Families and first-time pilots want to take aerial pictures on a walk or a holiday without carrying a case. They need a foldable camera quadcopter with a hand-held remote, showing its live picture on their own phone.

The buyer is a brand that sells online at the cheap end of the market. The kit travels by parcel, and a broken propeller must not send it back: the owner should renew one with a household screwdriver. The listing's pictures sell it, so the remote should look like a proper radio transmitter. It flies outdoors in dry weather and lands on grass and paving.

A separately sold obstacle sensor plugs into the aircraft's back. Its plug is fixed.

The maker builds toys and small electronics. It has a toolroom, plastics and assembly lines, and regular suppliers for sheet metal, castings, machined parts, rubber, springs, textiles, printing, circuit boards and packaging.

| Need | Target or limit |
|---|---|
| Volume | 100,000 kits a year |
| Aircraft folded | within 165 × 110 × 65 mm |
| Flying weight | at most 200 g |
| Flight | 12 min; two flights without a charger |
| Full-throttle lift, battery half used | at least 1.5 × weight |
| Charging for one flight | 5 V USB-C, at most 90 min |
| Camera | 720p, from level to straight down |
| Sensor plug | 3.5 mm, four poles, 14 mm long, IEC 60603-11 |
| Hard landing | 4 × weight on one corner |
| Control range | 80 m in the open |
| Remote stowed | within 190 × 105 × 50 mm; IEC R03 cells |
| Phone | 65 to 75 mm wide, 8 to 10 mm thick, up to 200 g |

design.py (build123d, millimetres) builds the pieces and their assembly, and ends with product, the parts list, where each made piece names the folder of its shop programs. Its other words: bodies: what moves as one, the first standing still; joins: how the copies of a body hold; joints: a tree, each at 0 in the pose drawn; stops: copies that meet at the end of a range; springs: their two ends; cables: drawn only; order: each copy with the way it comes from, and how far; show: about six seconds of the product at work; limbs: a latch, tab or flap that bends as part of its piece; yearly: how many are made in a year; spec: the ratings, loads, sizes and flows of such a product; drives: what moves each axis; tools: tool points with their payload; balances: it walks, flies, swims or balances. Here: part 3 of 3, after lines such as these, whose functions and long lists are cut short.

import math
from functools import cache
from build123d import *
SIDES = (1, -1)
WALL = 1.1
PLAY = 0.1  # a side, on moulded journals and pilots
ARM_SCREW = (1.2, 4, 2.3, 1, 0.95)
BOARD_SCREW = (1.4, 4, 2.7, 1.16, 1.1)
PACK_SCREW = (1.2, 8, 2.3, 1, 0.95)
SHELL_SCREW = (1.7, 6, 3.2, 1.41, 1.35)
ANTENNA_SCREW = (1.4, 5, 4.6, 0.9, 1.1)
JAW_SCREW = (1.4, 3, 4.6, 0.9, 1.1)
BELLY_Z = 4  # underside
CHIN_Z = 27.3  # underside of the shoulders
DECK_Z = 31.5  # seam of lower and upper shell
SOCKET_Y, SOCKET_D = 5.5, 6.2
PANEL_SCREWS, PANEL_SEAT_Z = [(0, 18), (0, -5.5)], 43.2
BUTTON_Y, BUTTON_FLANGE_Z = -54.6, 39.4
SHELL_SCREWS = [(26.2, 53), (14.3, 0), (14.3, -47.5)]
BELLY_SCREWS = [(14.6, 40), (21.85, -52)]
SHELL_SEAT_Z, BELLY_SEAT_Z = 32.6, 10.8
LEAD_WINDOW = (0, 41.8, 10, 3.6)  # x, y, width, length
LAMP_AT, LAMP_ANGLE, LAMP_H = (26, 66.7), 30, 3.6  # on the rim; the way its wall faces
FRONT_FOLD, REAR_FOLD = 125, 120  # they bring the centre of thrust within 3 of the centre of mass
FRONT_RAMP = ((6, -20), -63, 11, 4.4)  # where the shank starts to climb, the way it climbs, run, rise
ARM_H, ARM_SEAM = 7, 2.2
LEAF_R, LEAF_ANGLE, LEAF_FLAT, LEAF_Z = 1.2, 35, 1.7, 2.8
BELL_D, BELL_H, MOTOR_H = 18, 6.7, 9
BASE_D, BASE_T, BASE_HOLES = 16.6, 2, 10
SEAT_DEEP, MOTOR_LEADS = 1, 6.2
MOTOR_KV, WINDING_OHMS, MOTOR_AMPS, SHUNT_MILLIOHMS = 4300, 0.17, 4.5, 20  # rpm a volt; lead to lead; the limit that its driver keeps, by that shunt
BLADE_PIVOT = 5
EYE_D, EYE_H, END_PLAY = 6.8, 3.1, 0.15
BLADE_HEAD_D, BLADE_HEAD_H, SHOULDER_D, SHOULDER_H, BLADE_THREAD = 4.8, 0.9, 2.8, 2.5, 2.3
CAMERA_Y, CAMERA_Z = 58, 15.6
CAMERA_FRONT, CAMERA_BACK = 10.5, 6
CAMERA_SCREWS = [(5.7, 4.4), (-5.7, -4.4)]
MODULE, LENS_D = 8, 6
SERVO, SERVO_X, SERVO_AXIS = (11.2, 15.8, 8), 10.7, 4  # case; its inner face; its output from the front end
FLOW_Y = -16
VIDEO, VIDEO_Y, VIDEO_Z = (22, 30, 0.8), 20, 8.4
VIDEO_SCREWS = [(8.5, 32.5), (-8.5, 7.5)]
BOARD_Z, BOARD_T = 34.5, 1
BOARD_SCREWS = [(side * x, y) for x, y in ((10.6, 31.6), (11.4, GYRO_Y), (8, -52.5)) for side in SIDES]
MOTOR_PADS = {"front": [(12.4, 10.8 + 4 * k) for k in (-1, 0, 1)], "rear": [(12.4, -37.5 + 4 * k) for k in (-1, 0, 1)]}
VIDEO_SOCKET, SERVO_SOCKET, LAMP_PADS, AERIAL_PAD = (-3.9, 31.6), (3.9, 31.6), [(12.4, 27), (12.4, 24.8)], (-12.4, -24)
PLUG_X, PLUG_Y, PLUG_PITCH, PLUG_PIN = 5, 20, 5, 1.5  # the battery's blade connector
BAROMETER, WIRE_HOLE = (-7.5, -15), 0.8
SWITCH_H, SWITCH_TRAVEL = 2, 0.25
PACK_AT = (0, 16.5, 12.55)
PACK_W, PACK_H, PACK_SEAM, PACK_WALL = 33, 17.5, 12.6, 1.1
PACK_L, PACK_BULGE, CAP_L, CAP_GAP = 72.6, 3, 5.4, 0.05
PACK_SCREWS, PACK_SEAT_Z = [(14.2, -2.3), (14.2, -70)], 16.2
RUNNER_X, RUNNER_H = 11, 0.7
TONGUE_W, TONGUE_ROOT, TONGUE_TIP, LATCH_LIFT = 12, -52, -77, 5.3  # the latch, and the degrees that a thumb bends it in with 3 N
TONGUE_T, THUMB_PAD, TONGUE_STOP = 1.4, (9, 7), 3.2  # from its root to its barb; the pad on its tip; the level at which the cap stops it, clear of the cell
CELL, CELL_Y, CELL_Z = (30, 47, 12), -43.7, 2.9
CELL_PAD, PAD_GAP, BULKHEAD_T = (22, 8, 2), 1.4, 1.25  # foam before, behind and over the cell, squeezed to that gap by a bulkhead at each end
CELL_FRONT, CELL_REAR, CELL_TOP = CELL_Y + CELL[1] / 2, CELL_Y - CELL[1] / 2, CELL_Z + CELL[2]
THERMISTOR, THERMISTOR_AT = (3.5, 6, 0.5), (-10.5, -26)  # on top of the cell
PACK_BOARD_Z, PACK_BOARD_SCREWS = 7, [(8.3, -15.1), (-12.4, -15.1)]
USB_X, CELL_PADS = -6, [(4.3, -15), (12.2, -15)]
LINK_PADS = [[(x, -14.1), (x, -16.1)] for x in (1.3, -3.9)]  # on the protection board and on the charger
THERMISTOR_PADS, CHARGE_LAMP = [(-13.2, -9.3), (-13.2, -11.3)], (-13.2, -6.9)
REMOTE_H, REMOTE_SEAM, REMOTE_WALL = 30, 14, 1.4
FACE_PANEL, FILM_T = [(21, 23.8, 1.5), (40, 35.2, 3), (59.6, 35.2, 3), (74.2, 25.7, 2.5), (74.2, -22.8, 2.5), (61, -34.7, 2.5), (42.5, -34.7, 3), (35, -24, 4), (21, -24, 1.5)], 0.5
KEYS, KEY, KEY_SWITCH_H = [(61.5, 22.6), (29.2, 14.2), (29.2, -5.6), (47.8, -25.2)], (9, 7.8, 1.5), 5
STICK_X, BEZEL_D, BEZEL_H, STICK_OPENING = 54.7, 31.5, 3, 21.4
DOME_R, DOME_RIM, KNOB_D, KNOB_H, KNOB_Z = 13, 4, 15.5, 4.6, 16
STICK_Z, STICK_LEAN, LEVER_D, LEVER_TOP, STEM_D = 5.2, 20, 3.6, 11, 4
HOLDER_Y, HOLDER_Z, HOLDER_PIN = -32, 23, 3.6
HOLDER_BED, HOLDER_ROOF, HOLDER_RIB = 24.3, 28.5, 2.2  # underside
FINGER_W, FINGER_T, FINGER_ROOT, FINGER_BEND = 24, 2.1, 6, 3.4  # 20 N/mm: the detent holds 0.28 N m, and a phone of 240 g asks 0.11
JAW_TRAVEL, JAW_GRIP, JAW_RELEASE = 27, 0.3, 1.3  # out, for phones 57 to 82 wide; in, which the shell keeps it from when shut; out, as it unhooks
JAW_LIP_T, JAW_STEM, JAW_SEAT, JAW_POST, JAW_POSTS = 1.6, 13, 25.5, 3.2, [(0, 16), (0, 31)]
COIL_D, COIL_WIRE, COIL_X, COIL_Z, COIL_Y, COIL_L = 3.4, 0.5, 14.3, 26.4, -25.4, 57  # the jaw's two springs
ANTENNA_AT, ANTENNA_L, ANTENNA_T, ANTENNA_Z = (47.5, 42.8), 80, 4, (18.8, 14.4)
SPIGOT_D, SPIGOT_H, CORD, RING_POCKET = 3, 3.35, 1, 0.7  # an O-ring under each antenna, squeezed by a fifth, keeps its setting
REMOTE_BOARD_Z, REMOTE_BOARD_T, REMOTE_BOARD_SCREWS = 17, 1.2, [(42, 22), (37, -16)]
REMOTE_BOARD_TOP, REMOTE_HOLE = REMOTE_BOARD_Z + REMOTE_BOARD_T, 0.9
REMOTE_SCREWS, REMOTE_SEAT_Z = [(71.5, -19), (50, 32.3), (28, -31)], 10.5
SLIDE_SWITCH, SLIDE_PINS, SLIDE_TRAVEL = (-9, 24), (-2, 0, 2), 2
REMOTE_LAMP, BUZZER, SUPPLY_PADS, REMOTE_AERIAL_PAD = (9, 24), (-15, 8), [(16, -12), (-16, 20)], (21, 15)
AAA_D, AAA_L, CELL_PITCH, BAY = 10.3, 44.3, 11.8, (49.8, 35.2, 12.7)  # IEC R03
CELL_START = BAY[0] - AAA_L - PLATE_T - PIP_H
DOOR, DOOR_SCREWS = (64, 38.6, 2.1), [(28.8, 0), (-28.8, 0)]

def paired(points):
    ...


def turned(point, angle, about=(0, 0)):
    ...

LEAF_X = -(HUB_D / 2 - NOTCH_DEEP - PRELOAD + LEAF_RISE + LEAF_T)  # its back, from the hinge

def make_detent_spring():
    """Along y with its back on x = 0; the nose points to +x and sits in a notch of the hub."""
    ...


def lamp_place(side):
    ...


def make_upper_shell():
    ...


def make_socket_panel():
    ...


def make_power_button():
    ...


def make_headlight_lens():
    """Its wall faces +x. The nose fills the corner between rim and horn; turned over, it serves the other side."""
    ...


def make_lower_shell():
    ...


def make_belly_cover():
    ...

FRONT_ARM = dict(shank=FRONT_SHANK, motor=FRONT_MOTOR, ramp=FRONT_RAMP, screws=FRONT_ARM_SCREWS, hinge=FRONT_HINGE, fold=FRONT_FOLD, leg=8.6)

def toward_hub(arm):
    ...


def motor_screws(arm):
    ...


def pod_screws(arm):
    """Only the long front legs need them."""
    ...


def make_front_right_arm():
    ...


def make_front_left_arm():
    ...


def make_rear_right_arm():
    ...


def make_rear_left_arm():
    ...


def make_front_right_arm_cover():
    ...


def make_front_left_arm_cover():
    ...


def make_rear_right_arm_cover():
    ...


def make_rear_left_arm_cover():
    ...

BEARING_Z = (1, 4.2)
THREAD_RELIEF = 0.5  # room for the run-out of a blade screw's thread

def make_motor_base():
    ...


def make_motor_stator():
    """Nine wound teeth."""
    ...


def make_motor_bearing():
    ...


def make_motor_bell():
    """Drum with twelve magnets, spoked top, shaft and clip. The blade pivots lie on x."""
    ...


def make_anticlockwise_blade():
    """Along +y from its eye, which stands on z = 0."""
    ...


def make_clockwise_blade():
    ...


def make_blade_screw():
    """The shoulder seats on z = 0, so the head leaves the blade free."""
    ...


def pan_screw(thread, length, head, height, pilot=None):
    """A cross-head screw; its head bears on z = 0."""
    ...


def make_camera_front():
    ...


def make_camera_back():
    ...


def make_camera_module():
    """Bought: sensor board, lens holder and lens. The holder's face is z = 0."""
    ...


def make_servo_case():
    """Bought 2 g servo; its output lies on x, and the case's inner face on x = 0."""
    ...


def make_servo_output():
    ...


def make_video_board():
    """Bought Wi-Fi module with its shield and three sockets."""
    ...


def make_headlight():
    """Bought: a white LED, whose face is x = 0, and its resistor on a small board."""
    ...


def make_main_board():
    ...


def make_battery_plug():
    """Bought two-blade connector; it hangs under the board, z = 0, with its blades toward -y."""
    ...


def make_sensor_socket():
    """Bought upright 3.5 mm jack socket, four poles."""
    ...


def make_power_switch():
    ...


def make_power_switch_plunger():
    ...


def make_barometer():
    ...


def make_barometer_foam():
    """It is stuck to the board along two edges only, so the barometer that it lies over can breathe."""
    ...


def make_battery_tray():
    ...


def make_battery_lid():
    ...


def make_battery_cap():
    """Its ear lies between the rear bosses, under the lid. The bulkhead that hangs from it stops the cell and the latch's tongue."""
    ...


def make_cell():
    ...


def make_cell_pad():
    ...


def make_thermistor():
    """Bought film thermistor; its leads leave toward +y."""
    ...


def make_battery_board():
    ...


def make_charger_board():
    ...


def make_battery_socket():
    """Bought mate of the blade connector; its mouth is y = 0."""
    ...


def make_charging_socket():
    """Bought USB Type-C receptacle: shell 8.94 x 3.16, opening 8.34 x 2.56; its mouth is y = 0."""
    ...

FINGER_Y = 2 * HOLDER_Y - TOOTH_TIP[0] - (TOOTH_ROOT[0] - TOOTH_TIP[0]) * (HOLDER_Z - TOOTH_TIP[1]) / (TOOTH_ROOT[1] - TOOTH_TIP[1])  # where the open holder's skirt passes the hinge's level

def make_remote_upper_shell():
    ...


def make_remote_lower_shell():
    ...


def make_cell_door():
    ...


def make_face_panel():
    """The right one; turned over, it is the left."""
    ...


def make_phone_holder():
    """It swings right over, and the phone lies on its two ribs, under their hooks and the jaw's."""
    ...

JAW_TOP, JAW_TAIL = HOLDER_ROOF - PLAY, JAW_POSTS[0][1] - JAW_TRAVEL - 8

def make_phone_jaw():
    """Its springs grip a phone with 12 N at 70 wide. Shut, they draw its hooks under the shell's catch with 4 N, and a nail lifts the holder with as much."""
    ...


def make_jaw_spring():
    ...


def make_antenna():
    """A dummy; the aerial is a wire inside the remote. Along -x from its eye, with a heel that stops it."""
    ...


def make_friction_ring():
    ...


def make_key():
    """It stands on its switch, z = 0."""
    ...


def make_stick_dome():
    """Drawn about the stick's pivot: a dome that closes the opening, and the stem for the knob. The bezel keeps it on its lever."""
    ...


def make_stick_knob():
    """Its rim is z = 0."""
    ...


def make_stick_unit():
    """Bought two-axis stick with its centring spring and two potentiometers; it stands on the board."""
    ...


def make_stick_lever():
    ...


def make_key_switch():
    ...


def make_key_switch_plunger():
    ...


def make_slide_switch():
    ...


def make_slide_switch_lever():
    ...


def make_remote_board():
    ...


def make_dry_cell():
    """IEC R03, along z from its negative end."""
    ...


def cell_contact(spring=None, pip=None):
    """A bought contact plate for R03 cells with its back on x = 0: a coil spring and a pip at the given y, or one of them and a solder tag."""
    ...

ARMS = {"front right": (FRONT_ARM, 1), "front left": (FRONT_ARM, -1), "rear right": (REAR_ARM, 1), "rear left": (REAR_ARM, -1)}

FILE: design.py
# Stowed rotors: the angle of the pivots' line from x; each blade's angle from y, and its lift within the end play where it rides over the other
STOWED = {"front right": (7, ((23, 1.3), (13, -1.3))), "front left": (139, ((-28.3, 2.2), (-7.5, -2.2))), "rear right": (-20, ((183, 0), (180, 0))), "rear left": (200, ((186, 0), (183, 0)))}
# How far each blade swings from there before it meets the other
SWING = {"front right": ((-235, 10), (-10, 206)), "front left": ((-3.5, 206.5), (-245.5, 3)), "rear right": ((-7, 196), (-232, 6.5)), "rear left": ((-205, 1.5), (-1.5, 229))}
ANTICLOCKWISE, CLOCKWISE = ("front right", "rear left"), ("front left", "rear right")
PACK_PLACES = [Pos(*PACK_AT), Pos(75.8, 39, RUNNER_H) * Rot(0, 0, -4.5)]
REMOTE_ANGLE, ANTENNA_SWING = 85.6, ((-1.5, 137), (-1.5, 135))
REMOTE_PLACE = Pos(134.2, -5.6, 0) * Rot(0, 0, REMOTE_ANGLE)
CAMERA_PLACE = Pos(0, CAMERA_Y, CAMERA_Z) * Rot(-90, 0, 0)
BOARD_TOP = BOARD_Z + BOARD_T
DOWNWARD = Rot(180, 0, 0)


def on_arm(name, point, z=0):
    """A point of an arm, in the product."""
    arm, side = ARMS[name]
    x, y, level = arm["hinge"]
    return (side * (x + point[0]), y + point[1], level + z)


def seat_level(name):
    return ARM_H + ARMS[name][0]["ramp"][3] - SEAT_DEEP


def motor_at(name):
    return on_arm(name, ARMS[name][0]["motor"], seat_level(name))


def motor_place(name):
    arm, side = ARMS[name]
    return Pos(motor_at(name)) * Rot(0, 0, toward_hub(arm) if side > 0 else 180 - toward_hub(arm))


def bell_place(name):
    return Pos(motor_at(name)) * Rot(0, 0, STOWED[name][0])


def pivot_at(name, k):
    return tuple((bell_place(name) * Pos(SIDES[k] * BLADE_PIVOT, 0, MOTOR_H)).position)


def blade_place(name, k):
    angle, lift = STOWED[name][1][k]
    middle = SHOULDER_H / 2
    return Pos(pivot_at(name, k)) * Pos(0, 0, middle) * Rot(0, 0, angle) * Rot(lift, 0, 0) * Pos(0, 0, END_PLAY - middle)


def spring_place(name):
    arm, side = ARMS[name]
    return Pos(on_arm(name, (LEAF_X, 0), LEAF_Z)) * Rot(0, 0, 90 - 90 * side)


def on_remote(*point):
    return tuple((REMOTE_PLACE * Pos(*point)).position)


def stick_place(side):
    return REMOTE_PLACE * Pos(side * STICK_X, 0, REMOTE_BOARD_TOP + STICK_Z)


def bay_end(end, y):
    """On an end wall of the cell bay, at the cells' height, facing in."""
    return REMOTE_PLACE * Pos(end * BAY[0] / 2, y, BAY[2] - AAA_D / 2 - 0.1) * Rot(0, 0, 90 + 90 * end)


def cell_pad_places():
    """In a pack: on the cell's front end, on its rear end, and on top of it."""
    level = CELL_Z + CELL_PAD[1] / 2 + 0.5
    return [Pos(0, CELL_FRONT, level) * Rot(-90, 0, 0), Pos(0, CELL_REAR, level + 1.5) * Rot(90, 0, 0), Pos(0, CELL_Y, CELL_TOP) * Rot(0, 0, 90)]


def arm_screw_places(name):
    arm = ARMS[name][0]
    return [Pos(on_arm(name, arm["screws"][0], ARM_H - 1.1)), Pos(on_arm(name, arm["screws"][1], arm["ramp"][3] + 1.1)) * DOWNWARD]


if __name__ == "__main__":
    arm_screw, board_screw, shell_screw, motor_screw = pan_screw(*ARM_SCREW), pan_screw(*BOARD_SCREW), pan_screw(*SHELL_SCREW), pan_screw(1.6, 3, 3.2, 1.3)
    base, stator, bearing, bell = make_motor_base(), make_motor_stator(), make_motor_bearing(), make_motor_bell()
    anticlockwise, clockwise, blade_screw, spring = make_anticlockwise_blade(), make_clockwise_blade(), make_blade_screw(), make_detent_spring()
    lens, headlight, module = make_headlight_lens(), make_headlight(), make_camera_module()
    tray, lid, cap, cell, pack_board = make_battery_tray(), make_battery_lid(), make_battery_cap(), make_cell(), make_battery_board()
    pack_screw, panel, key, key_switch, antenna = pan_screw(*PACK_SCREW), make_face_panel(), make_key(), make_key_switch(), make_antenna()
    dome, knob, stick_unit, lever = make_stick_dome(), make_stick_knob(), make_stick_unit(), make_stick_lever()
    dry_cell, link = make_dry_cell(), cell_contact(spring=-CELL_PITCH / 2, pip=CELL_PITCH / 2)
    charger, pack_socket, usb, plunger = make_charger_board(), make_battery_socket(), make_charging_socket(), make_key_switch_plunger()
    cell_pad, thermistor = make_cell_pad(), make_thermistor()
    ring, antenna_screw, coil, jaw_screw = make_friction_ring(), pan_screw(*ANTENNA_SCREW), make_jaw_spring(), pan_screw(*JAW_SCREW)
    assembly = Compound(children=[
        Pos(0, 0, 0) * make_lower_shell(),  # Lower shell-1
        Pos(0, 0, 0) * make_upper_shell(),  # Upper shell-1
        Pos(0, 0, 0) * make_belly_cover(),  # Belly cover-1
        Pos(0, 0, 0) * make_socket_panel(),  # Socket panel-1
        Pos(0, 0, 0) * make_power_button(),  # Power button-1
        *[lamp_place(side) * lens for side in SIDES],  # Headlight lens
        *[lamp_place(side) * Pos(-2.6, 0, 0) * headlight for side in SIDES],  # Headlight
        Pos(on_arm("front right", (0, 0))) * make_front_right_arm(),  # Front right arm-1
        Pos(on_arm("front left", (0, 0))) * make_front_left_arm(),  # Front left arm-1
        Pos(on_arm("rear right", (0, 0))) * make_rear_right_arm(),  # Rear right arm-1
        Pos(on_arm("rear left", (0, 0))) * make_rear_left_arm(),  # Rear left arm-1
        Pos(on_arm("front right", (0, 0))) * make_front_right_arm_cover(),  # Front right arm cover-1
        Pos(on_arm("front left", (0, 0))) * make_front_left_arm_cover(),  # Front left arm cover-1
        Pos(on_arm("rear right", (0, 0))) * make_rear_right_arm_cover(),  # Rear right arm cover-1
        Pos(on_arm("rear left", (0, 0))) * make_rear_left_arm_cover(),  # Rear left arm cover-1
        *[place * arm_screw for name in ARMS for place in arm_screw_places(name)],  # Arm screw
        *[Pos(on_arm(name, at, FRONT_RAMP[3] + 1.1)) * DOWNWARD * arm_screw for name in ARMS for at in pod_screws(ARMS[name][0])],  # Leg screw
        *[spring_place(name) * spring for name in ARMS],  # Detent spring
        *[motor_place(name) * base for name in ARMS],  # Motor base
        *[motor_place(name) * stator for name in ARMS],  # Motor stator
        *[motor_place(name) * Pos(0, 0, z) * bearing for name in ARMS for z in BEARING_Z],  # Motor bearing
        *[bell_place(name) * bell for name in ARMS],  # Motor bell
        *[Pos(on_arm(name, at, seat_level(name) - WALL)) * DOWNWARD * motor_screw for name in ARMS for at in motor_screws(ARMS[name][0])],  # Motor screw
        *[blade_place(name, k) * anticlockwise for name in ANTICLOCKWISE for k in (0, 1)],  # Anticlockwise blade
        *[blade_place(name, k) * clockwise for name in CLOCKWISE for k in (0, 1)],  # Clockwise blade
        *[Pos(pivot_at(name, k)) * blade_screw for name in ARMS for k in (0, 1)],  # Blade screw
        Pos(0, 0, BOARD_Z) * make_main_board(),  # Main board-1
        Pos(PLUG_X, PLUG_Y, BOARD_Z) * make_battery_plug(),  # Battery plug-1
        Pos(0, SOCKET_Y, BOARD_TOP) * make_sensor_socket(),  # Sensor socket-1
        Pos(0, BUTTON_Y, BOARD_TOP) * make_power_switch(),  # Power switch-1
        Pos(0, BUTTON_Y, BOARD_TOP) * make_power_switch_plunger(),  # Power switch plunger-1
        Pos(*BAROMETER, BOARD_TOP) * make_barometer(),  # Barometer-1
        Pos(*BAROMETER, BOARD_TOP) * make_barometer_foam(),  # Barometer foam-1
        *[Pos(*at, BOARD_TOP) * board_screw for at in BOARD_SCREWS],  # Board screw
        *[Pos(*at, PANEL_SEAT_Z) * DOWNWARD * board_screw for at in PANEL_SCREWS],  # Panel screw
        *[Pos(*at, SHELL_SEAT_Z) * DOWNWARD * shell_screw for at in paired(SHELL_SCREWS)],  # Shell screw
        *[Pos(*at, BELLY_SEAT_Z) * DOWNWARD * shell_screw for at in paired(BELLY_SCREWS)],  # Belly screw
        Pos(0, VIDEO_Y, VIDEO_Z) * make_video_board(),  # Video board-1
        *[Pos(*at, VIDEO_Z + VIDEO[2]) * board_screw for at in VIDEO_SCREWS],  # Video board screw
        Pos(0, FLOW_Y, BELLY_Z + WALL) * DOWNWARD * module,  # Flow camera-1

        CAMERA_PLACE * make_camera_front(),  # Camera front-1
        CAMERA_PLACE * make_camera_back(),  # Camera back-1
        CAMERA_PLACE * Pos(0, 0, CAMERA_FRONT - WALL) * module,  # Camera module-1
        *[CAMERA_PLACE * Pos(*at, -1.1) * DOWNWARD * board_screw for at in CAMERA_SCREWS],  # Camera screw
        Pos(SERVO_X, CAMERA_Y, CAMERA_Z) * make_servo_case(),  # Servo case-1
        Pos(SERVO_X, CAMERA_Y, CAMERA_Z) * Rot(90, 0, 0) * make_servo_output(),  # Servo output-1
        *[place * tray for place in PACK_PLACES],  # Battery tray
        *[place * lid for place in PACK_PLACES],  # Battery lid
        *[place * cap for place in PACK_PLACES],  # Battery cap
        *[place * Pos(0, CELL_Y, CELL_Z) * cell for place in PACK_PLACES],  # Cell
        *[place * spot * cell_pad for place in PACK_PLACES for spot in cell_pad_places()],  # Cell pad
        *[place * Pos(*THERMISTOR_AT, CELL_TOP) * thermistor for place in PACK_PLACES],  # Thermistor
        *[place * Pos(0, 0, PACK_BOARD_Z) * pack_board for place in PACK_PLACES],  # Battery board
        *[place * Pos(0, 0, PACK_BOARD_Z) * charger for place in PACK_PLACES],  # Charger board
        *[place * Pos(PLUG_X, -0.1, PACK_BOARD_Z + BOARD_T) * pack_socket for place in PACK_PLACES],  # Battery socket
        *[place * Pos(USB_X, -0.1, PACK_BOARD_Z + BOARD_T) * usb for place in PACK_PLACES],  # Charging socket
        *[place * Pos(*at, PACK_BOARD_Z + BOARD_T) * arm_screw for place in PACK_PLACES for at in PACK_BOARD_SCREWS],  # Battery board screw
        *[place * Pos(*at, PACK_SEAT_Z) * pack_screw for place in PACK_PLACES for at in paired(PACK_SCREWS)],  # Battery screw
        REMOTE_PLACE * make_remote_lower_shell(),  # Remote lower shell-1
        REMOTE_PLACE * make_remote_upper_shell(),  # Remote upper shell-1
        REMOTE_PLACE * make_cell_door(),  # Cell door-1
        REMOTE_PLACE * make_phone_holder(),  # Phone holder-1
        REMOTE_PLACE * make_phone_jaw(),  # Phone jaw-1
        *[REMOTE_PLACE * Pos(side * COIL_X, COIL_Y, COIL_Z) * Rot(-90, 0, 0) * coil for side in SIDES],  # Jaw spring
        *[REMOTE_PLACE * Pos(*at, JAW_SEAT) * DOWNWARD * jaw_screw for at in JAW_POSTS],  # Jaw screw
        *[REMOTE_PLACE * Pos(0, 0, REMOTE_H + 0.1 - FILM_T * (side > 0)) * Rot(0, 90 - 90 * side, 0) * panel for side in SIDES],  # Face panel
        *[REMOTE_PLACE * Pos(side * ANTENNA_AT[0], ANTENNA_AT[1], z + ANTENNA_T / 2) * Rot(0, 90 - 90 * side, 0) * antenna for side, z in zip(SIDES, ANTENNA_Z)],  # Antenna
        *[REMOTE_PLACE * Pos(side * ANTENNA_AT[0], ANTENNA_AT[1], z + (RING_POCKET - PLAY) / 2) * ring for side, z in zip(SIDES, ANTENNA_Z)],  # Friction ring
        *[REMOTE_PLACE * Pos(side * ANTENNA_AT[0], ANTENNA_AT[1], z + SPIGOT_H) * antenna_screw for side, z in zip(SIDES, ANTENNA_Z)],  # Remote antenna screw
        REMOTE_PLACE * Pos(0, 0, REMOTE_BOARD_Z) * make_remote_board(),  # Remote board-1
        REMOTE_PLACE * Pos(*SLIDE_SWITCH, REMOTE_BOARD_TOP) * make_slide_switch(),  # Slide switch-1
        REMOTE_PLACE * Pos(*SLIDE_SWITCH, REMOTE_BOARD_TOP) * make_slide_switch_lever(),  # Slide switch lever-1
        *[REMOTE_PLACE * Pos(*at, REMOTE_BOARD_TOP) * key_switch for at in paired(KEYS)],  # Key switch
        *[REMOTE_PLACE * Pos(*at, REMOTE_BOARD_TOP) * plunger for at in paired(KEYS)],  # Key switch plunger
        *[REMOTE_PLACE * Pos(*at, REMOTE_BOARD_TOP + KEY_SWITCH_H) * key for at in paired(KEYS)],  # Key
        *[stick_place(side) * Pos(0, 0, -STICK_Z) * stick_unit for side in SIDES],  # Stick unit
        *[stick_place(side) * lever for side in SIDES],  # Stick lever
        *[stick_place(side) * dome for side in SIDES],  # Stick dome
        *[stick_place(side) * Pos(0, 0, KNOB_Z) * knob for side in SIDES],  # Stick knob
        *[bay_end(end, y) * Pos(CELL_START, 0, 0) * Rot(0, 90, 0) * dry_cell for end, y in ((-1, CELL_PITCH), (1, 0), (-1, -CELL_PITCH))],  # Dry cell
        *[bay_end(end, end * CELL_PITCH / 2) * Rot(90 + 90 * end, 0, 0) * link for end in SIDES],  # Cell link
        bay_end(-1, CELL_PITCH) * cell_contact(spring=0),  # Negative contact-1
        bay_end(1, -CELL_PITCH) * cell_contact(pip=0),  # Positive contact-1
        *[REMOTE_PLACE * Pos(*at, REMOTE_BOARD_TOP) * shell_screw for at in paired(REMOTE_BOARD_SCREWS)],  # Remote board screw
        *[REMOTE_PLACE * Pos(*at, REMOTE_SEAT_Z) * DOWNWARD * shell_screw for at in paired(REMOTE_SCREWS)],  # Remote shell screw
        *[REMOTE_PLACE * Pos(*at, DOOR[2] - 0.9) * DOWNWARD * board_screw for at in DOOR_SCREWS],  # Remote door screw
    ])


# The product

MOTOR = f"brushless outrunner motor 1503, {MOTOR_KV} KV, {WINDING_OHMS} ohm, 3.7 V, {MOTOR_AMPS} A, two M2 blade holes"
SERVO_NAME = "hobby servo 2 g, plastic gears, 5 V, 0.03 N m"
POWER_SWITCH = "tactile switch 4.5 x 4.5 x 2, surface mount, 1.6 N"
KEY_SWITCH = "tactile switch, gull-wing, 6 square, 5 high, 1.6 N"
SLIDE_SWITCH_NAME = "slide switch SPDT, 8.6 x 4.4, 2 mm travel, lever 5"
STICK_NAME = "joystick unit, two axes, 2 x 10 kOhm, spring-centred"
GREY, BLACK = "#8f9298 plastic", "#2b2b2d plastic"
UP, DOWN = [0, 0, 1], [0, 0, -1]
PACK_SOCKETS = {"Battery board": "Battery socket", "Charger board": "Charging socket"}


def made(name, material, finish, **more):
    return {name: {"folder": name.lower().replace(" ", "_"), "material": material, "finish": finish, **more}}


def bought(name, sold_as, material, finish, grams, **more):
    return {name: {"bought": sold_as, "material": material, "finish": finish, "grams": grams, **more}}


def tapping(screw, *names):
    return {name: {"bought": f"TAPPING {screw[0]}x{screw[1]}", "finish": "blackened steel" if name.startswith(("Battery", "Remote")) else "zinc steel"} for name in names}


def washer_head(screw, name):
    d, length, head, *_ = screw
    return bought(name, f"washer-head screw for plastics {d} x {length}, head {head}", "steel", "blackened steel", 0.14, threads=[{"male": True, "d": d, "pitch": -0.45, "from": [0, 0, 0], "to": [0, 0, -length]}])


def tapped(d, pitch, places, mouth, floor):
    return [{"male": False, "d": d, "pitch": pitch, "from": [*at, mouth], "to": [*at, floor]} for at in places]


def copies(name, count, group=0):
    return [f"{name}-{group * count + k + 1}" for k in range(count)]


def put(names, way=None, travel=30):
    return {"put": [names] if isinstance(names, str) else names, **({"from": way, "travel": travel} if way else {})}


def arm_copy(name):
    return f"{name.capitalize()} arm-1"


def cover_copy(name):
    return f"{name.capitalize()} arm cover-1"


def blade_copy(name, k):
    hand, names = ("Anticlockwise", ANTICLOCKWISE) if name in ANTICLOCKWISE else ("Clockwise", CLOCKWISE)
    return copies(f"{hand} blade", 2, names.index(name))[k]


def spread(name, k):
    """How far a blade turns from stowed to straight out."""
    line, blades = STOWED[name]
    return (line + 180 * k - 90 - blades[k][0] + 180) % 360 - 180


def blade_steps(name, n):
    return [put(blade_copy(name, 1), UP), put(blade_copy(name, 0), UP), put(copies("Blade screw", 2, n), UP)]


def arm_group(name, n):
    motor = [f"Motor base-{n + 1}", f"Motor stator-{n + 1}", *copies("Motor bearing", 2, n), f"Motor bell-{n + 1}"]
    root, far = copies("Arm screw", 2, n)
    steps = [put(arm_copy(name)), put(motor, UP), put(copies("Motor screw", 3, n), DOWN), put(cover_copy(name), DOWN), put(root, UP), put(far, DOWN)]
    return {"group": f"{name} arm", "steps": steps + (blade_steps(name, n) if "rear" in name else [put(copies("Leg screw", 2, n), DOWN, 45)])}


def pack_group(n):
    one = lambda name: f"{name}-{n + 1}"
    boards = [{"group": one(board).lower(), "steps": [put(one(board)), put(one(socket), UP)]} for board, socket in PACK_SOCKETS.items()]
    front, rear, top = copies("Cell pad", 3, n)
    cell = {"group": f"cell {n + 1}", "steps": [put(one("Cell")), put([top, one("Thermistor")], UP), put(front, list(AHEAD)), put(rear, list(ASTERN))]}
    steps = [put(one("Battery tray")), put(f"@{cell['group']}", UP), *(put(f"@{board['group']}", UP) for board in boards), put(copies("Battery board screw", 2, n), UP),
             put(one("Battery cap"), UP), put(one("Battery lid"), UP), put(copies("Battery screw", 4, n), UP)]
    return [cell, *boards, {"group": f"battery {n + 1}", "steps": steps}]


def pack_copies(n):
    return [*(f"{name}-{n + 1}" for name in ("Battery tray", "Battery lid", "Battery cap", "Cell", "Thermistor", *PACK_SOCKETS, *PACK_SOCKETS.values())),
            *copies("Cell pad", 3, n), *copies("Battery board screw", 2, n), *copies("Battery screw", 4, n)]


def lead(d, colour, *points):
    return {"d": d, "finish": f"{colour} plastic", "through": [[body, [round(v, 2) for v in at], [round(v, 3) for v in Vector(way).normalized()]] for body, at, way in points]}


def motor_lead(name, k):
    """One of a motor's three leads: down through its seat, along the arm, up the hollow journal and over to the board."""
    arm, side = ARMS[name]
    link, rise, step = f"{name} arm", arm["ramp"][3], 0.8 * (k - 1)
    angle, front = toward_hub(arm), "front" in name
    ahead = lambda way: (side * math.cos(math.radians(way)), math.sin(math.radians(way)), 0)
    beside = lambda along, across: turned((along, across), angle, arm["motor"])
    start, way, run, _ = arm["ramp"]
    level = 3.5 - step
    points = [(link, on_arm(name, beside(MOTOR_LEADS - 0.3, step), seat_level(name) + 1), DOWN), (link, on_arm(name, beside(9.4, 0.3 + step / 2), rise + level), ahead(angle + 12)),
              (link, on_arm(name, turned((0, 2.45), angle, arm["screws"][1]), rise + level), ahead(angle))]
    if front:
        points += [(link, on_arm(name, (3.6, -35), rise + level), ahead(angle - 3)), (link, on_arm(name, (4, -18.5), level), ahead(angle)), (link, on_arm(name, (1.6, -4), level), ahead(angle + 20))]
    else:
        points += [(link, on_arm(name, turned((run + 3, 0), way, start), rise + level), ahead(angle)), (link, on_arm(name, (-0.8, 11), level), ahead(angle)), (link, on_arm(name, (0, 4.2), level), ahead(angle + 8))]
    spot = turned((step, 0), angle + (20 if front else 8))
    points.append((link, on_arm(name, spot, ARM_H + 0.4), UP))
    x, y = MOTOR_PADS[name.split()[0]][k]
    inboard, pad = (-side, 0, 0), ("frame", (side * x, y, BOARD_TOP), DOWN)
    if front:
        points += [("frame", on_arm(name, (-3.2, step), ARM_H + 3.6), inboard), ("frame", (side * (13.4 - step), 21, 40.6), (0, -1, -0.1)), ("frame", (side * (x + 0.1), y + 2.6, 38.6 + 0.5 * (2 - k)), (0, -1, -0.3))]
    else:
        points += [("frame", on_arm(name, (-0.6, step), 13), UP), ("frame", (side * 19.15, arm["hinge"][1] + step, DECK_Z - 3), UP), ("frame", (side * 19.15, arm["hinge"][1] + step, DECK_Z + 3), UP),
                   ("frame", (side * 15.8, (arm["hinge"][1] + step + y) / 2, 38.6), (-side, 0.4 * k, 0))]
    return lead(0.7, ("red", "black", "white")[k], *points, pad)


def lamp_lead(side, k):
    x, y = turned((-3.95, 1.2 - 2.4 * k), LAMP_ANGLE, LAMP_AT)
    inward = turned((-1, 0), LAMP_ANGLE)
    return lead(0.5, ("red", "black")[k], ("frame", (side * x, y, DECK_Z + LAMP_H / 2), (side * inward[0], inward[1], 0)), ("frame", (side * (13 + k), 52, 36), (0, -1, 0.15)),
                ("frame", (side * (13 + 0.7 * k), 32, 38.6), (0, -1, 0)), ("frame", (side * LAMP_PADS[k][0], LAMP_PADS[k][1], BOARD_TOP), DOWN))


def pack_leads(n, k):
    """One pole's leads in a battery: from the cell to the protection board, from there to the charger, and from the thermistor to the charger."""
    place, body, colour, top = PACK_PLACES[n], ("battery", "spare battery")[n], ("red", "black")[k], PACK_BOARD_Z + BOARD_T
    stop = lambda at, way: (body, tuple((place * Pos(*at)).position), (place * Pos(*way)).position - place.position)
    (x0, y), (x1, _) = (pads[k] for pads in LINK_PADS)
    x, level = THERMISTOR_AT[0] + 0.8 - 1.6 * k, CELL_TOP + THERMISTOR[2] / 2
    return [lead(1.6, colour, stop((CELL_PADS[k][0], CELL_FRONT, top + 5), AHEAD), stop((*CELL_PADS[k], top), DOWN)),
            lead(0.8, colour, stop((x0, y, top), UP), stop(((x0 + x1) / 2, y, top + 3), (-1, 0, 0)), stop((x1, y, top), DOWN)),
            lead(0.4, "white", stop((x, THERMISTOR_AT[1] + THERMISTOR[1] / 2, level), AHEAD), stop((x, CELL_FRONT + 2, level), AHEAD), stop((*THERMISTOR_PADS[k], top), DOWN))]


def supply_lead(end, pad, colour):
    """From the tag of a cell contact to the underside of the remote's board."""
    tag = on_remote(end * (BAY[0] / 2 - 0.4), -end * CELL_PITCH, BAY[2] + 2.4)
    return lead(0.7, colour, ("remote", tag, turned((-end, 0, 0), REMOTE_ANGLE)), ("remote", on_remote(*pad, REMOTE_BOARD_Z), UP))


VIDEO_TOP = VIDEO_Z + VIDEO[2] + 1.2
SOCKET_TOP = BOARD_TOP + 4.3
AHEAD, ASTERN = (0, 1, 0), (0, -1, 0)

pieces = {
    **made("Upper shell", "ABS", GREY), **made("Lower shell", "ABS", GREY), **made("Belly cover", "ABS", GREY),
    **made("Socket panel", "ABS", GREY), **made("Power button", "ABS", GREY), **made("Headlight lens", "PC", "clear"),
    **{key: value for name in ARMS for copy in (arm_copy(name), cover_copy(name)) for key, value in made(copy[:-2], "ABS", GREY).items()},
    **made("Detent spring", "stainless spring steel 301", "stainless steel", flexible=True),
    **made("Anticlockwise blade", "PA6", "#66656a plastic"), **made("Clockwise blade", "PA6", "#66656a plastic"),
    **made("Blade screw", "cold-heading steel C10C", "nickel", threads=[{"male": True, "d": 2, "pitch": 0.4, "from": [0, 0, -0.4], "to": [0, 0, -BLADE_THREAD]}]),
    **made("Camera front", "ABS", BLACK), **made("Camera back", "ABS", BLACK),
    **made("Main board", "FR4", "green"), **made("Barometer foam", "foam", "black foam"),
    **made("Battery tray", "ABS", BLACK), **made("Battery lid", "ABS", BLACK), **made("Battery cap", "ABS", BLACK),
    **made("Battery board", "FR4", "green"), **made("Charger board", "FR4", "green"), **made("Cell pad", "foam", "black foam"),
    **bought("Motor base", MOTOR, "aluminium", "black anodised", 0.9, threads=tapped(1.6, 0.35, [turned((BASE_HOLES / 2, 0), angle) for angle in (60, 180, 300)], 0, BASE_T)),
    **bought("Motor stator", MOTOR, "copper on silicon steel", "copper", 2.7),
    **bought("Motor bearing", MOTOR, "bearing steel", "steel", 0.15),
    **bought("Motor bell", MOTOR, "aluminium and steel", "#e2c6a4 anodised aluminium", 3.1, threads=tapped(2, 0.4, paired([(BLADE_PIVOT, 0)]), MOTOR_H - THREAD_RELIEF, MOTOR_H - BLADE_THREAD)),
    **bought("Servo case", SERVO_NAME, "ABS", "blue plastic", 1.9), **bought("Servo output", SERVO_NAME, "acetal", "white plastic", 0.1),
    **bought("Camera module", "camera module 720p, 3.3 V, 8 x 8, with lead", "plastic and glass", "black plastic", 0.5),
    **bought("Flow camera", "optical flow camera module, 3.3 V, 8 x 8, with lead", "plastic and glass", "black plastic", 0.5),
    **bought("Video board", "Wi-Fi video module 2.4 GHz, 5 V, 1 W", "FR4", "blue plastic", 2.6),
    **bought("Headlight", "white LED board with resistor, 5 V, 20 mA", "FR4", "white plastic", 0.05),
    **bought("Battery plug", "blade connector, male, 2 poles, 5 mm pitch, 20 A", "PA6 and brass", "black plastic", 1),
    **bought("Battery socket", "blade connector, female, 2 poles, 5 mm pitch, 20 A", "PA6 and brass", "black plastic", 0.6),
    **bought("Charging socket", "USB Type-C receptacle, 6 pins, 5 V", "stainless steel", "stainless steel", 0.4),
    **bought("Sensor socket", "jack socket 3.5 mm, 4 poles, upright", "PA6 and brass", "black plastic", 0.6),
    **bought("Power switch", POWER_SWITCH, "PA6", "stainless steel", 0.06), **bought("Power switch plunger", POWER_SWITCH, "acetal", "black plastic", 0.01),
    **bought("Barometer", "barometric sensor BMP280, 3 V", "steel and silicon", "stainless steel", 0.01),
    **bought("Cell", "lithium polymer pouch cell 123047, 3.7 V, 1800 mAh, 18 A, 27 A for 10 s, leads", "foil pouch, lithium polymer", "silver foil", 32),
    **bought("Thermistor", "NTC thermistor 100 kOhm, B 4100, film type, leads", "polyimide", "#b8742a plastic", 0.03),
    **{key: value for name in ("Remote lower shell", "Remote upper shell", "Cell door", "Phone holder", "Phone jaw", "Antenna", "Key", "Stick dome", "Stick knob") for key, value in made(name, "ABS", BLACK).items()},
    **made("Jaw spring", "spring steel", "steel"), **made("Face panel", "PC", "#353537 plastic"), **made("Remote board", "FR4", "green"),
    **bought("Key switch", KEY_SWITCH, "PA6", "black plastic", 0.2), **bought("Key switch plunger", KEY_SWITCH, "acetal", "black plastic", 0.04),
    **bought("Slide switch", SLIDE_SWITCH_NAME, "steel", "steel", 0.4), **bought("Slide switch lever", SLIDE_SWITCH_NAME, "acetal", "black plastic", 0.04),
    **bought("Stick unit", STICK_NAME, "PA6 and steel", "steel", 3), **bought("Stick lever", STICK_NAME, "acetal", "black plastic", 0.3),
    **bought("Cell link", "battery contact for two AAA cells, coil spring and plate", "nickel-plated steel", "nickel", 0.8),
    **bought("Negative contact", "battery contact for an AAA cell, coil spring, solder tag", "nickel-plated steel", "nickel", 0.5),
    **bought("Positive contact", "battery contact for an AAA cell, plate, solder tag", "nickel-plated steel", "nickel", 0.35),
    **washer_head(ANTENNA_SCREW, "Remote antenna screw"), **washer_head(JAW_SCREW, "Jaw screw"),
    "Friction ring": {"bought": f"ORING {SPIGOT_D}x{CORD}"},
    "Dry cell": {"bought": "CELL AAA"},
    "Motor screw": {"bought": "ISO7045 M1.6x3"},  # these and the blade screws have a dry nylon patch as thread lock; a liquid one cracks the ABS seats
    **tapping(ARM_SCREW, "Arm screw", "Leg screw", "Battery board screw"), **tapping(PACK_SCREW, "Battery screw"),
    **tapping(SHELL_SCREW, "Shell screw", "Belly screw", "Remote board screw", "Remote shell screw"),
    **tapping(BOARD_SCREW, "Board screw", "Panel screw", "Video board screw", "Camera screw", "Remote door screw"),
}

bodies = {"frame": ["Lower shell-1"], "camera": ["Camera front-1", "Camera back-1", "Camera module-1", "Servo output-1", *copies("Camera screw", 2)],
          "power button": ["Power button-1", "Power switch plunger-1"], "battery": pack_copies(0), "spare battery": pack_copies(1)}
# A rotor of 138 lifts a quarter of the 175 g at 7600 rpm and 0.0047 N m: 2.3 A and 2.4 V, with 0.26 ohm in winding, leads, bridge and shunt.
# Behind the pack's 0.025 ohm, full throttle gives 9950 rpm, 3.8 A and 1.7 times the weight at 3.7 V; from 3.95 V up it is held to 10400 rpm, 4.1 A and 1.9 times.
# The peak torque is that of the drivers' current limit.
joints, stops, drives = [], [], []
for n, (name, (arm, side)) in enumerate(ARMS.items()):
    bodies[f"{name} arm"] = [arm_copy(name), cover_copy(name), f"Motor base-{n + 1}", f"Motor stator-{n + 1}", *copies("Motor bearing", 2, n), *copies("Motor screw", 3, n), *copies("Arm screw", 2, n),
                             *(copies("Leg screw", 2, n) if arm is FRONT_ARM else [])]
    bodies[f"{name} rotor"] = [f"Motor bell-{n + 1}", *copies("Blade screw", 2, n)]
    fold = abs(arm["fold"])
    first = {f"{name.replace('rear', 'front')} fold": FRONT_FOLD} if "rear" in name else {}  # the front leg stands in the rear arm's way
    opened = {**first, f"{name} fold": fold}
    joints.append({"name": f"{name} fold", "type": "hinge", "on": "frame", "moves": f"{name} arm", "at": on_arm(name, (0, 0), ARM_H / 2), "axis": [0, 0, side * arm["fold"] / fold], "range": [0, fold],
                   "holds_by": [f"Detent spring-{n + 1}", arm_copy(name)], "lifted": True, **({"after": first} if first else {})})
    joints.append({"name": f"{name} rotor", "type": "hinge", "on": f"{name} arm", "moves": f"{name} rotor", "at": motor_at(name), "axis": UP if name in ANTICLOCKWISE else DOWN, "after": opened})
    stops += [{"joint": f"{name} fold", "at": at, "between": [arm_copy(name), "Belly cover-1" if first else "Upper shell-1"]} for at in (0, fold)]
    drives.append({"joint": f"{name} rotor", "by": [f"Motor stator-{n + 1}", f"Motor bell-{n + 1}"], "rated": 0.006, "peak": 0.0095, "speed": 10400 * 6})
    for k in (0, 1):
        bodies[f"{name} blade {k + 1}"] = [blade_copy(name, k)]
        joints.append({"name": f"{name} blade {k + 1}", "type": "hinge", "on": f"{name} rotor", "moves": f"{name} blade {k + 1}", "at": pivot_at(name, k), "axis": UP, "range": SWING[name][k], "holds_by": "load", "after": opened})
        stops += [{"joint": f"{name} blade {k + 1}", "at": at, "between": [blade_copy(name, k), blade_copy(name, 1 - k)]} for at in SWING[name][k]]
joints += [
    {"name": "camera tilt", "type": "hinge", "on": "frame", "moves": "camera", "at": [0, CAMERA_Y, CAMERA_Z], "axis": [-1, 0, 0], "range": [0, 90]},
    {"name": "power button", "type": "slide", "on": "frame", "moves": "power button", "at": [0, BUTTON_Y, BUTTON_FLANGE_Z], "axis": DOWN, "range": [0, SWITCH_TRAVEL], "holds_by": ["Power switch-1", "Power switch plunger-1"]},
    {"name": "battery", "type": "slide", "on": "frame", "moves": "battery", "at": PACK_AT, "axis": ASTERN, "range": [0, PACK_L], "comes_out": True,
     "after": {"battery latch": LATCH_LIFT}, "holds_by": ["Battery tray-1", "Belly cover-1"]},
    {"name": "spare battery taken away", "type": "slide", "on": "frame", "moves": "spare battery", "at": tuple(PACK_PLACES[1].position), "axis": [0, 1, 0], "range": [0, 125], "loose": True, "after": {"remote taken away": 125}},
    {"name": "remote taken away", "type": "slide", "on": "frame", "moves": "remote", "at": on_remote(0, 0, 0), "axis": [1, 0, 0], "range": [0, 125], "loose": True},
]
stops.append({"joint": "battery", "at": 0, "between": ["Battery tray-1", "Lower shell-1"]})
latch = {"name": "battery latch", "of": "Battery tray-1", "box": [[-TONGUE_W / 2 - 0.4, TONGUE_TIP - 0.4, -RUNNER_H - 0.1], [TONGUE_W / 2 + 0.4, TONGUE_ROOT, TONGUE_T + 0.1]],
         "at": [0, PACK_AT[1] + TONGUE_ROOT, PACK_AT[2] + PACK_WALL / 2], "axis": [-1, 0, 0], "range": [0, LATCH_LIFT]}
drives.append({"joint": "camera tilt", "by": ["Servo case-1", "Servo output-1"], "rated": 0.015, "peak": 0.03, "speed": 90})

# The remote
ALONG = turned((1, 0, 0), REMOTE_ANGLE)
HOLDER_HINGE = {"at": on_remote(0, HOLDER_Y, HOLDER_Z), "axis": ALONG}
bodies["remote"] = [*(f"{name}-1" for name in ("Remote lower shell", "Remote upper shell", "Cell door", "Remote board", "Slide switch", "Negative contact", "Positive contact")),
                    *(copy for name, count in (("Face panel", 2), ("Key switch", 8), ("Stick unit", 2), ("Dry cell", 3), ("Cell link", 2), ("Friction ring", 2), ("Remote antenna screw", 2), ("Remote board screw", 4), ("Remote shell screw", 6), ("Remote door screw", 2))
                      for copy in copies(name, count))]


def remote_joint(name, kind, moving, **words):
    bodies[name] = moving
    joints.append({"name": name, "type": kind, "on": "remote", "moves": name, **words})


remote_joint("phone holder", "hinge", ["Phone holder-1", *copies("Jaw screw", 2), *copies("Jaw spring", 2)], **HOLDER_HINGE, range=[0, 180], holds_by=["Phone jaw-1", "Remote upper shell-1"],
             after={"phone jaw": JAW_RELEASE, "holder detent": FINGER_BEND})
detent = {"name": "holder detent", "of": "Remote lower shell-1", "box": [[-FINGER_W / 2 - 0.4, FINGER_Y - 0.6, FINGER_ROOT + 0.1], [FINGER_W / 2 + 0.4, FINGER_Y + FINGER_T + 0.4, HOLDER_Z + 0.1]],
          "at": on_remote(0, FINGER_Y + FINGER_T / 2, FINGER_ROOT), "axis": turned((-1, 0, 0), REMOTE_ANGLE), "range": [0, FINGER_BEND]}
remote_joint("phone jaw", "slide", ["Phone jaw-1"], on="phone holder", at=on_remote(*JAW_POSTS[0], JAW_TOP), axis=turned((0, 1, 0), REMOTE_ANGLE), range=[-JAW_GRIP, JAW_TRAVEL], after={"phone holder": 180})
stops += [{"joint": "phone jaw", "at": at, "between": ["Phone jaw-1", "Phone holder-1"]} for at in (-JAW_GRIP, JAW_TRAVEL)]
springs = [{"copy": f"Jaw spring-{n}", "from": ["phone holder", on_remote(side * COIL_X, COIL_Y, COIL_Z)], "to": ["phone jaw", on_remote(side * COIL_X, COIL_Y + COIL_L, COIL_Z)]} for n, side in enumerate(SIDES, 1)]
remote_joint("remote switch", "slide", ["Slide switch lever-1"], at=on_remote(*SLIDE_SWITCH, HOLDER_BED), axis=ALONG, range=[0, SLIDE_TRAVEL], holds_by=["Slide switch-1", "Slide switch lever-1"])
stops += [{"joint": "phone holder", "at": at, "between": ["Phone holder-1", f"Remote {half} shell-1"]} for at, half in ((0, "upper"), (180, "lower"))]
for n, (hand, side) in enumerate(zip(("right", "left"), SIDES), 1):
    remote_joint(f"{hand} stick", "ball", [f"Stick {part}-{n}" for part in ("lever", "dome", "knob")], at=tuple(stick_place(side).position), axis=UP,
                 range=[-STICK_LEAN, STICK_LEAN], holds_by=[f"Stick unit-{n}", f"Stick lever-{n}"])
    remote_joint(f"{hand} antenna", "hinge", [f"Antenna-{n}"], at=on_remote(side * ANTENNA_AT[0], ANTENNA_AT[1], ANTENNA_Z[n - 1] + ANTENNA_T / 2), axis=[0, 0, -side], range=ANTENNA_SWING[n - 1], holds_by=[f"Friction ring-{n}", f"Antenna-{n}"])
    stops += [{"joint": f"{hand} antenna", "at": at, "between": [f"Antenna-{n}", "Remote upper shell-1"]} for at in ANTENNA_SWING[n - 1]]
for n, at in enumerate(paired(KEYS), 1):
    remote_joint(f"key {n}", "slide", [f"Key-{n}", f"Key switch plunger-{n}"], at=on_remote(*at, REMOTE_H), axis=DOWN, range=[0, SWITCH_TRAVEL], holds_by=[f"Key switch-{n}", f"Key switch plunger-{n}"])

# Glue: solvent cement under the knobs, a drop of adhesive on cameras and lamps; on cells, thermistors, foam and face panels it is adhesive tape
joins = [
    *([copy, "Main board-1", "solder"] for copy in ("Battery plug-1", "Sensor socket-1", "Power switch-1", "Barometer-1")),
    ["Barometer foam-1", "Main board-1", "glue"], ["Camera module-1", "Camera front-1", "glue"], ["Flow camera-1", "Belly cover-1", "glue"],
    *([f"Headlight-{n}", f"Headlight lens-{n}", "glue"] for n in (1, 2)),
    *([f"{socket}-{n}", f"{board}-{n}", "solder"] for board, socket in PACK_SOCKETS.items() for n in (1, 2)),
    *([copy, f"Cell-{n + 1}", "glue"] for n in (0, 1) for copy in (f"Battery tray-{n + 1}", f"Thermistor-{n + 1}", *copies("Cell pad", 3, n))),
    *([copy, "Remote board-1", "solder"] for copy in ("Slide switch-1", *copies("Key switch", 8), *copies("Stick unit", 2))),
    *(join for n in (1, 2) for join in ([f"Face panel-{n}", "Remote upper shell-1", "glue"], [f"Stick dome-{n}", f"Stick lever-{n}", "press"], [f"Stick knob-{n}", f"Stick dome-{n}", "glue"])),
]

order = [
    *(arm_group(name, n) for n, name in enumerate(ARMS)),
    {"group": "main board", "steps": [put("Main board-1"), put(["Power switch-1", "Power switch plunger-1"], UP), put(["Sensor socket-1", "Barometer-1"], UP), put("Battery plug-1", DOWN), put("Barometer foam-1", UP)]},
    *({"group": f"headlight {n}", "steps": [put(f"Headlight lens-{n}"), put(f"Headlight-{n}", list(turned((-1, 0), LAMP_ANGLE if n == 1 else 180 - LAMP_ANGLE)) + [0], 10)]} for n in (1, 2)),
    {"group": "upper shell", "steps": [put("Upper shell-1"), put("Socket panel-1", UP), put(copies("Panel screw", 2), DOWN)]},
    {"group": "camera", "steps": [put("Camera front-1"), put("Camera module-1", list(ASTERN)), put(["Servo case-1", "Servo output-1"], list(ASTERN)), put("Camera back-1", list(ASTERN)), put(copies("Camera screw", 2), list(ASTERN))]},
    *pack_group(0), *pack_group(1),
    {"group": "remote board", "steps": [put("Remote board-1"), *(put([f"Key switch-{n}", f"Key switch plunger-{n}"], UP) for n in range(1, 9)), put(["Slide switch-1", "Slide switch lever-1"], UP),
                                        *(put([f"Stick unit-{n}", f"Stick lever-{n}"], UP) for n in (1, 2)), put(copies("Stick dome", 2), UP)]},
    {"group": "phone holder", "steps": [put("Phone holder-1"), put("Phone jaw-1", DOWN), put(copies("Jaw screw", 2), DOWN), put(copies("Jaw spring", 2), DOWN)]},
    {"group": "remote top", "steps": [put("Remote upper shell-1"), put(copies("Face panel", 2), UP), put(copies("Key", 8), DOWN), {**put("@phone holder", DOWN), "turn": {**HOLDER_HINGE, "angle": 180}}]},
    {"group": "remote", "steps": [put("Remote lower shell-1"), put(copies("Cell link", 2), DOWN), put(["Negative contact-1", "Positive contact-1"], DOWN), put("@remote board", UP), put(copies("Remote board screw", 4), UP),
                                  put("@remote top", UP, 40), put(copies("Remote shell screw", 6), DOWN), put(copies("Stick knob", 2), UP), put(copies("Friction ring", 2), UP), put("Antenna-2", UP), put("Antenna-1", UP), put(copies("Remote antenna screw", 2), UP),
                                  put(copies("Dry cell", 3), DOWN), put("Cell door-1", DOWN), put(copies("Remote door screw", 2), DOWN)]},
    # The aircraft is stacked from the belly up, so every loose piece lies in its seat until a shell closes over it
    put("Belly cover-1"), put(["Video board-1", "Flow camera-1"], UP), put(copies("Video board screw", 2), UP),
    put("@rear right arm", UP), put("@rear left arm", UP), put(copies("Detent spring", 2, 1), UP), put("@camera", UP),
    # The leads of rear motors, servo and video board are led up through the lower shell as it comes down
    put("Lower shell-1", UP, 40), put(copies("Belly screw", 4), DOWN),
    put("@main board", UP), put(copies("Board screw", len(BOARD_SCREWS)), UP), put("Power button-1", UP),
    put("@front right arm", UP, 50), put("@front left arm", UP, 50), put(copies("Detent spring", 2), UP), put("@headlight 1", UP), put("@headlight 2", UP),
    # With the board still open, motor and lamp leads are soldered from above by their colours, and servo and video board are plugged in
    put("@upper shell", UP), put(copies("Shell screw", 6), DOWN, 40),
    put("@battery 1", list(ASTERN), 95), *blade_steps("front right", 0), *blade_steps("front left", 1),
    put("@remote", UP, 60), put("@battery 2", UP, 60),
]

# Supply: the pack gives VBAT, 3.7 V, 6.5 A in hover, 17.5 A at full throttle and 19 A in a surge, through the blade connector to the main board's planes. Its guard trips at 40 A.
# Out of the aircraft, the pack's switching charger takes 5 V, 1.4 A from USB and fills the cell with 1.65 A in 80 minutes, through its protection board, two leads.
# The thermistor on the cell reaches the charger by two leads; a lamp in the pack's side shows the charge.
# A step-up converter on the main board gives 5 V, 1 A, however far the cell sags, to the motor controllers, to VAUX and to a regulator.
# The regulator gives 3.0 V, 0.1 A to the flight controller, inertial sensor, barometer and radio.
# Each motor: its own three-phase bridge on VBAT, with a shunt by which its controller keeps it to 4.5 A; three 28 AWG leads through its arm and hinge. No brakes or encoders.
# The power button wakes the flight controller, which turns on VAUX, 5 V, 0.5 A, through a transistor and a resettable fuse of 0.75 A.
# Servo (0.2 A): VAUX and a pulse output, three cores. Video board (0.2 A): VAUX and a serial line, four cores; it feeds both cameras.
# Headlights (20 mA each): VAUX and a transistor, two leads each. Sensor socket: VAUX through a fuse of its own, 0.1 A and resettable, and a serial line.
# Remote: three R03 cells give 4.5 V, 60 mA through the slide switch to a 3.0 V regulator for its controller and radio.
# Stop: the remote's stop key, a stall or a large tilt shuts all four bridges; pulling the pack isolates everything.
cables = [
    *(motor_lead(name, k) for name in ARMS for k in range(3)),
    *(lamp_lead(side, k) for side in SIDES for k in (0, 1)),
    *(wire for n in (0, 1) for k in (0, 1) for wire in pack_leads(n, k)),
    lead(1, "brown", ("frame", (SERVO_X + 1.2, CAMERA_Y + SERVO_AXIS - SERVO[1], CAMERA_Z + 2), ASTERN), ("frame", (8, 43, 20.5), (-0.7, -0.2, 0.7)), ("frame", (2.5, LEAD_WINDOW[1], CHIN_Z), UP),
         ("frame", (3.4, 40.6, 39), (0, -0.3, 1)), ("frame", (SERVO_SOCKET[0], 35.5, 43.2), ASTERN), ("frame", (*SERVO_SOCKET, SOCKET_TOP), DOWN)),
    lead(1.2, "red", ("frame", (0.7, VIDEO_Y + 14.5, VIDEO_TOP), AHEAD), ("frame", (-1, LEAD_WINDOW[1], 18), UP), ("frame", (-2.5, LEAD_WINDOW[1], CHIN_Z), UP),
         ("frame", (-3.4, 40.8, 39), (0, -0.3, 1)), ("frame", (VIDEO_SOCKET[0], 35.7, 43.8), ASTERN), ("frame", (*VIDEO_SOCKET, SOCKET_TOP), DOWN)),
    lead(1, "black", ("camera", (0, CAMERA_Y + CAMERA_FRONT - WALL - 3.2, CAMERA_Z), ASTERN), ("camera", (-6, CAMERA_Y, CAMERA_Z), (-1, 0, 0)), ("frame", (-13, CAMERA_Y, CAMERA_Z), (-1, 0, 0)),
         ("frame", (-18, 52, 13.5), (0, -1, -0.3)), ("frame", (-12, 44.3, 11), (1, -0.3, -0.1)), ("frame", (-6.2, VIDEO_Y + 14.1, VIDEO_TOP), ASTERN)),
    lead(0.8, "black", ("frame", (0, FLOW_Y + MODULE / 2, BELLY_Z + WALL + 3), AHEAD), ("frame", (0, VIDEO_Y - 14.5, VIDEO_TOP), AHEAD)),
    *(supply_lead(end, pad, colour) for end, pad, colour in zip(SIDES, SUPPLY_PADS, ("red", "black"))),
    # wire aerials, 31 long and free at the far end, of both radios and the video board
    lead(0.6, "black", ("remote", on_remote(*REMOTE_AERIAL_PAD, REMOTE_BOARD_TOP), UP), ("remote", on_remote(23.5, 21.5, 21.5), turned((1, 1.2, 0), REMOTE_ANGLE)), ("remote", on_remote(45, 27, 21.5), ALONG)),
    lead(0.5, "black", ("frame", (*AERIAL_PAD, BOARD_TOP), UP), ("frame", (-10.8, -21, 40), (0.2, 0.9, 0.4)), ("frame", (-10, 3, 42), AHEAD)),
    lead(0.6, "grey", ("frame", (6, VIDEO_Y - 6, VIDEO_Z + VIDEO[2] + 0.8), (0.3, -1, 0)), ("frame", (7.8, 2, 9), (0, -1, -0.2)), ("frame", (7.8, -17, 6), ASTERN)),
]

show = [
    {"move": {"remote taken away": 125}, "seconds": 0.5}, {"move": {"spare battery taken away": 125}, "seconds": 0.4},
    {"move": {"front right fold": FRONT_FOLD, "front left fold": FRONT_FOLD}, "seconds": 1},
    {"move": {"rear right fold": REAR_FOLD, "rear left fold": REAR_FOLD}, "seconds": 1},
    {"move": {"power button": SWITCH_TRAVEL}, "seconds": 0.2}, {"move": {"power button": 0}, "seconds": 0.2},
    {"move": {f"{name} blade {k + 1}": spread(name, k) for name in ARMS for k in (0, 1)}, "seconds": 0.6},
    {"move": {**{f"{name} rotor": 720 for name in ARMS}, "camera tilt": 90, "left stick.tilt": STICK_LEAN, "right stick.lean": STICK_LEAN}, "seconds": 2.4, "steady": True},
]

product = {
    "name": "Folding camera quadcopter",
    "yearly": 100000,
    "pieces": pieces,
    "bodies": bodies,
    "joins": joins,
    "joints": joints,
    "stops": stops,
    "limbs": [latch, detent],
    "springs": springs,
    "drives": drives,
    "tools": [{"on": "Camera front-1", "at": [0, CAMERA_Y + CAMERA_FRONT, CAMERA_Z], "payload_kg": 0}],
    "balances": True,
    "cables": cables,
    "order": order,
    "show": show,
    "spec": {"grams": 175 + 47 + 130, "volts": 3.7, "watts": 24, "run_hours": 0.2},
}
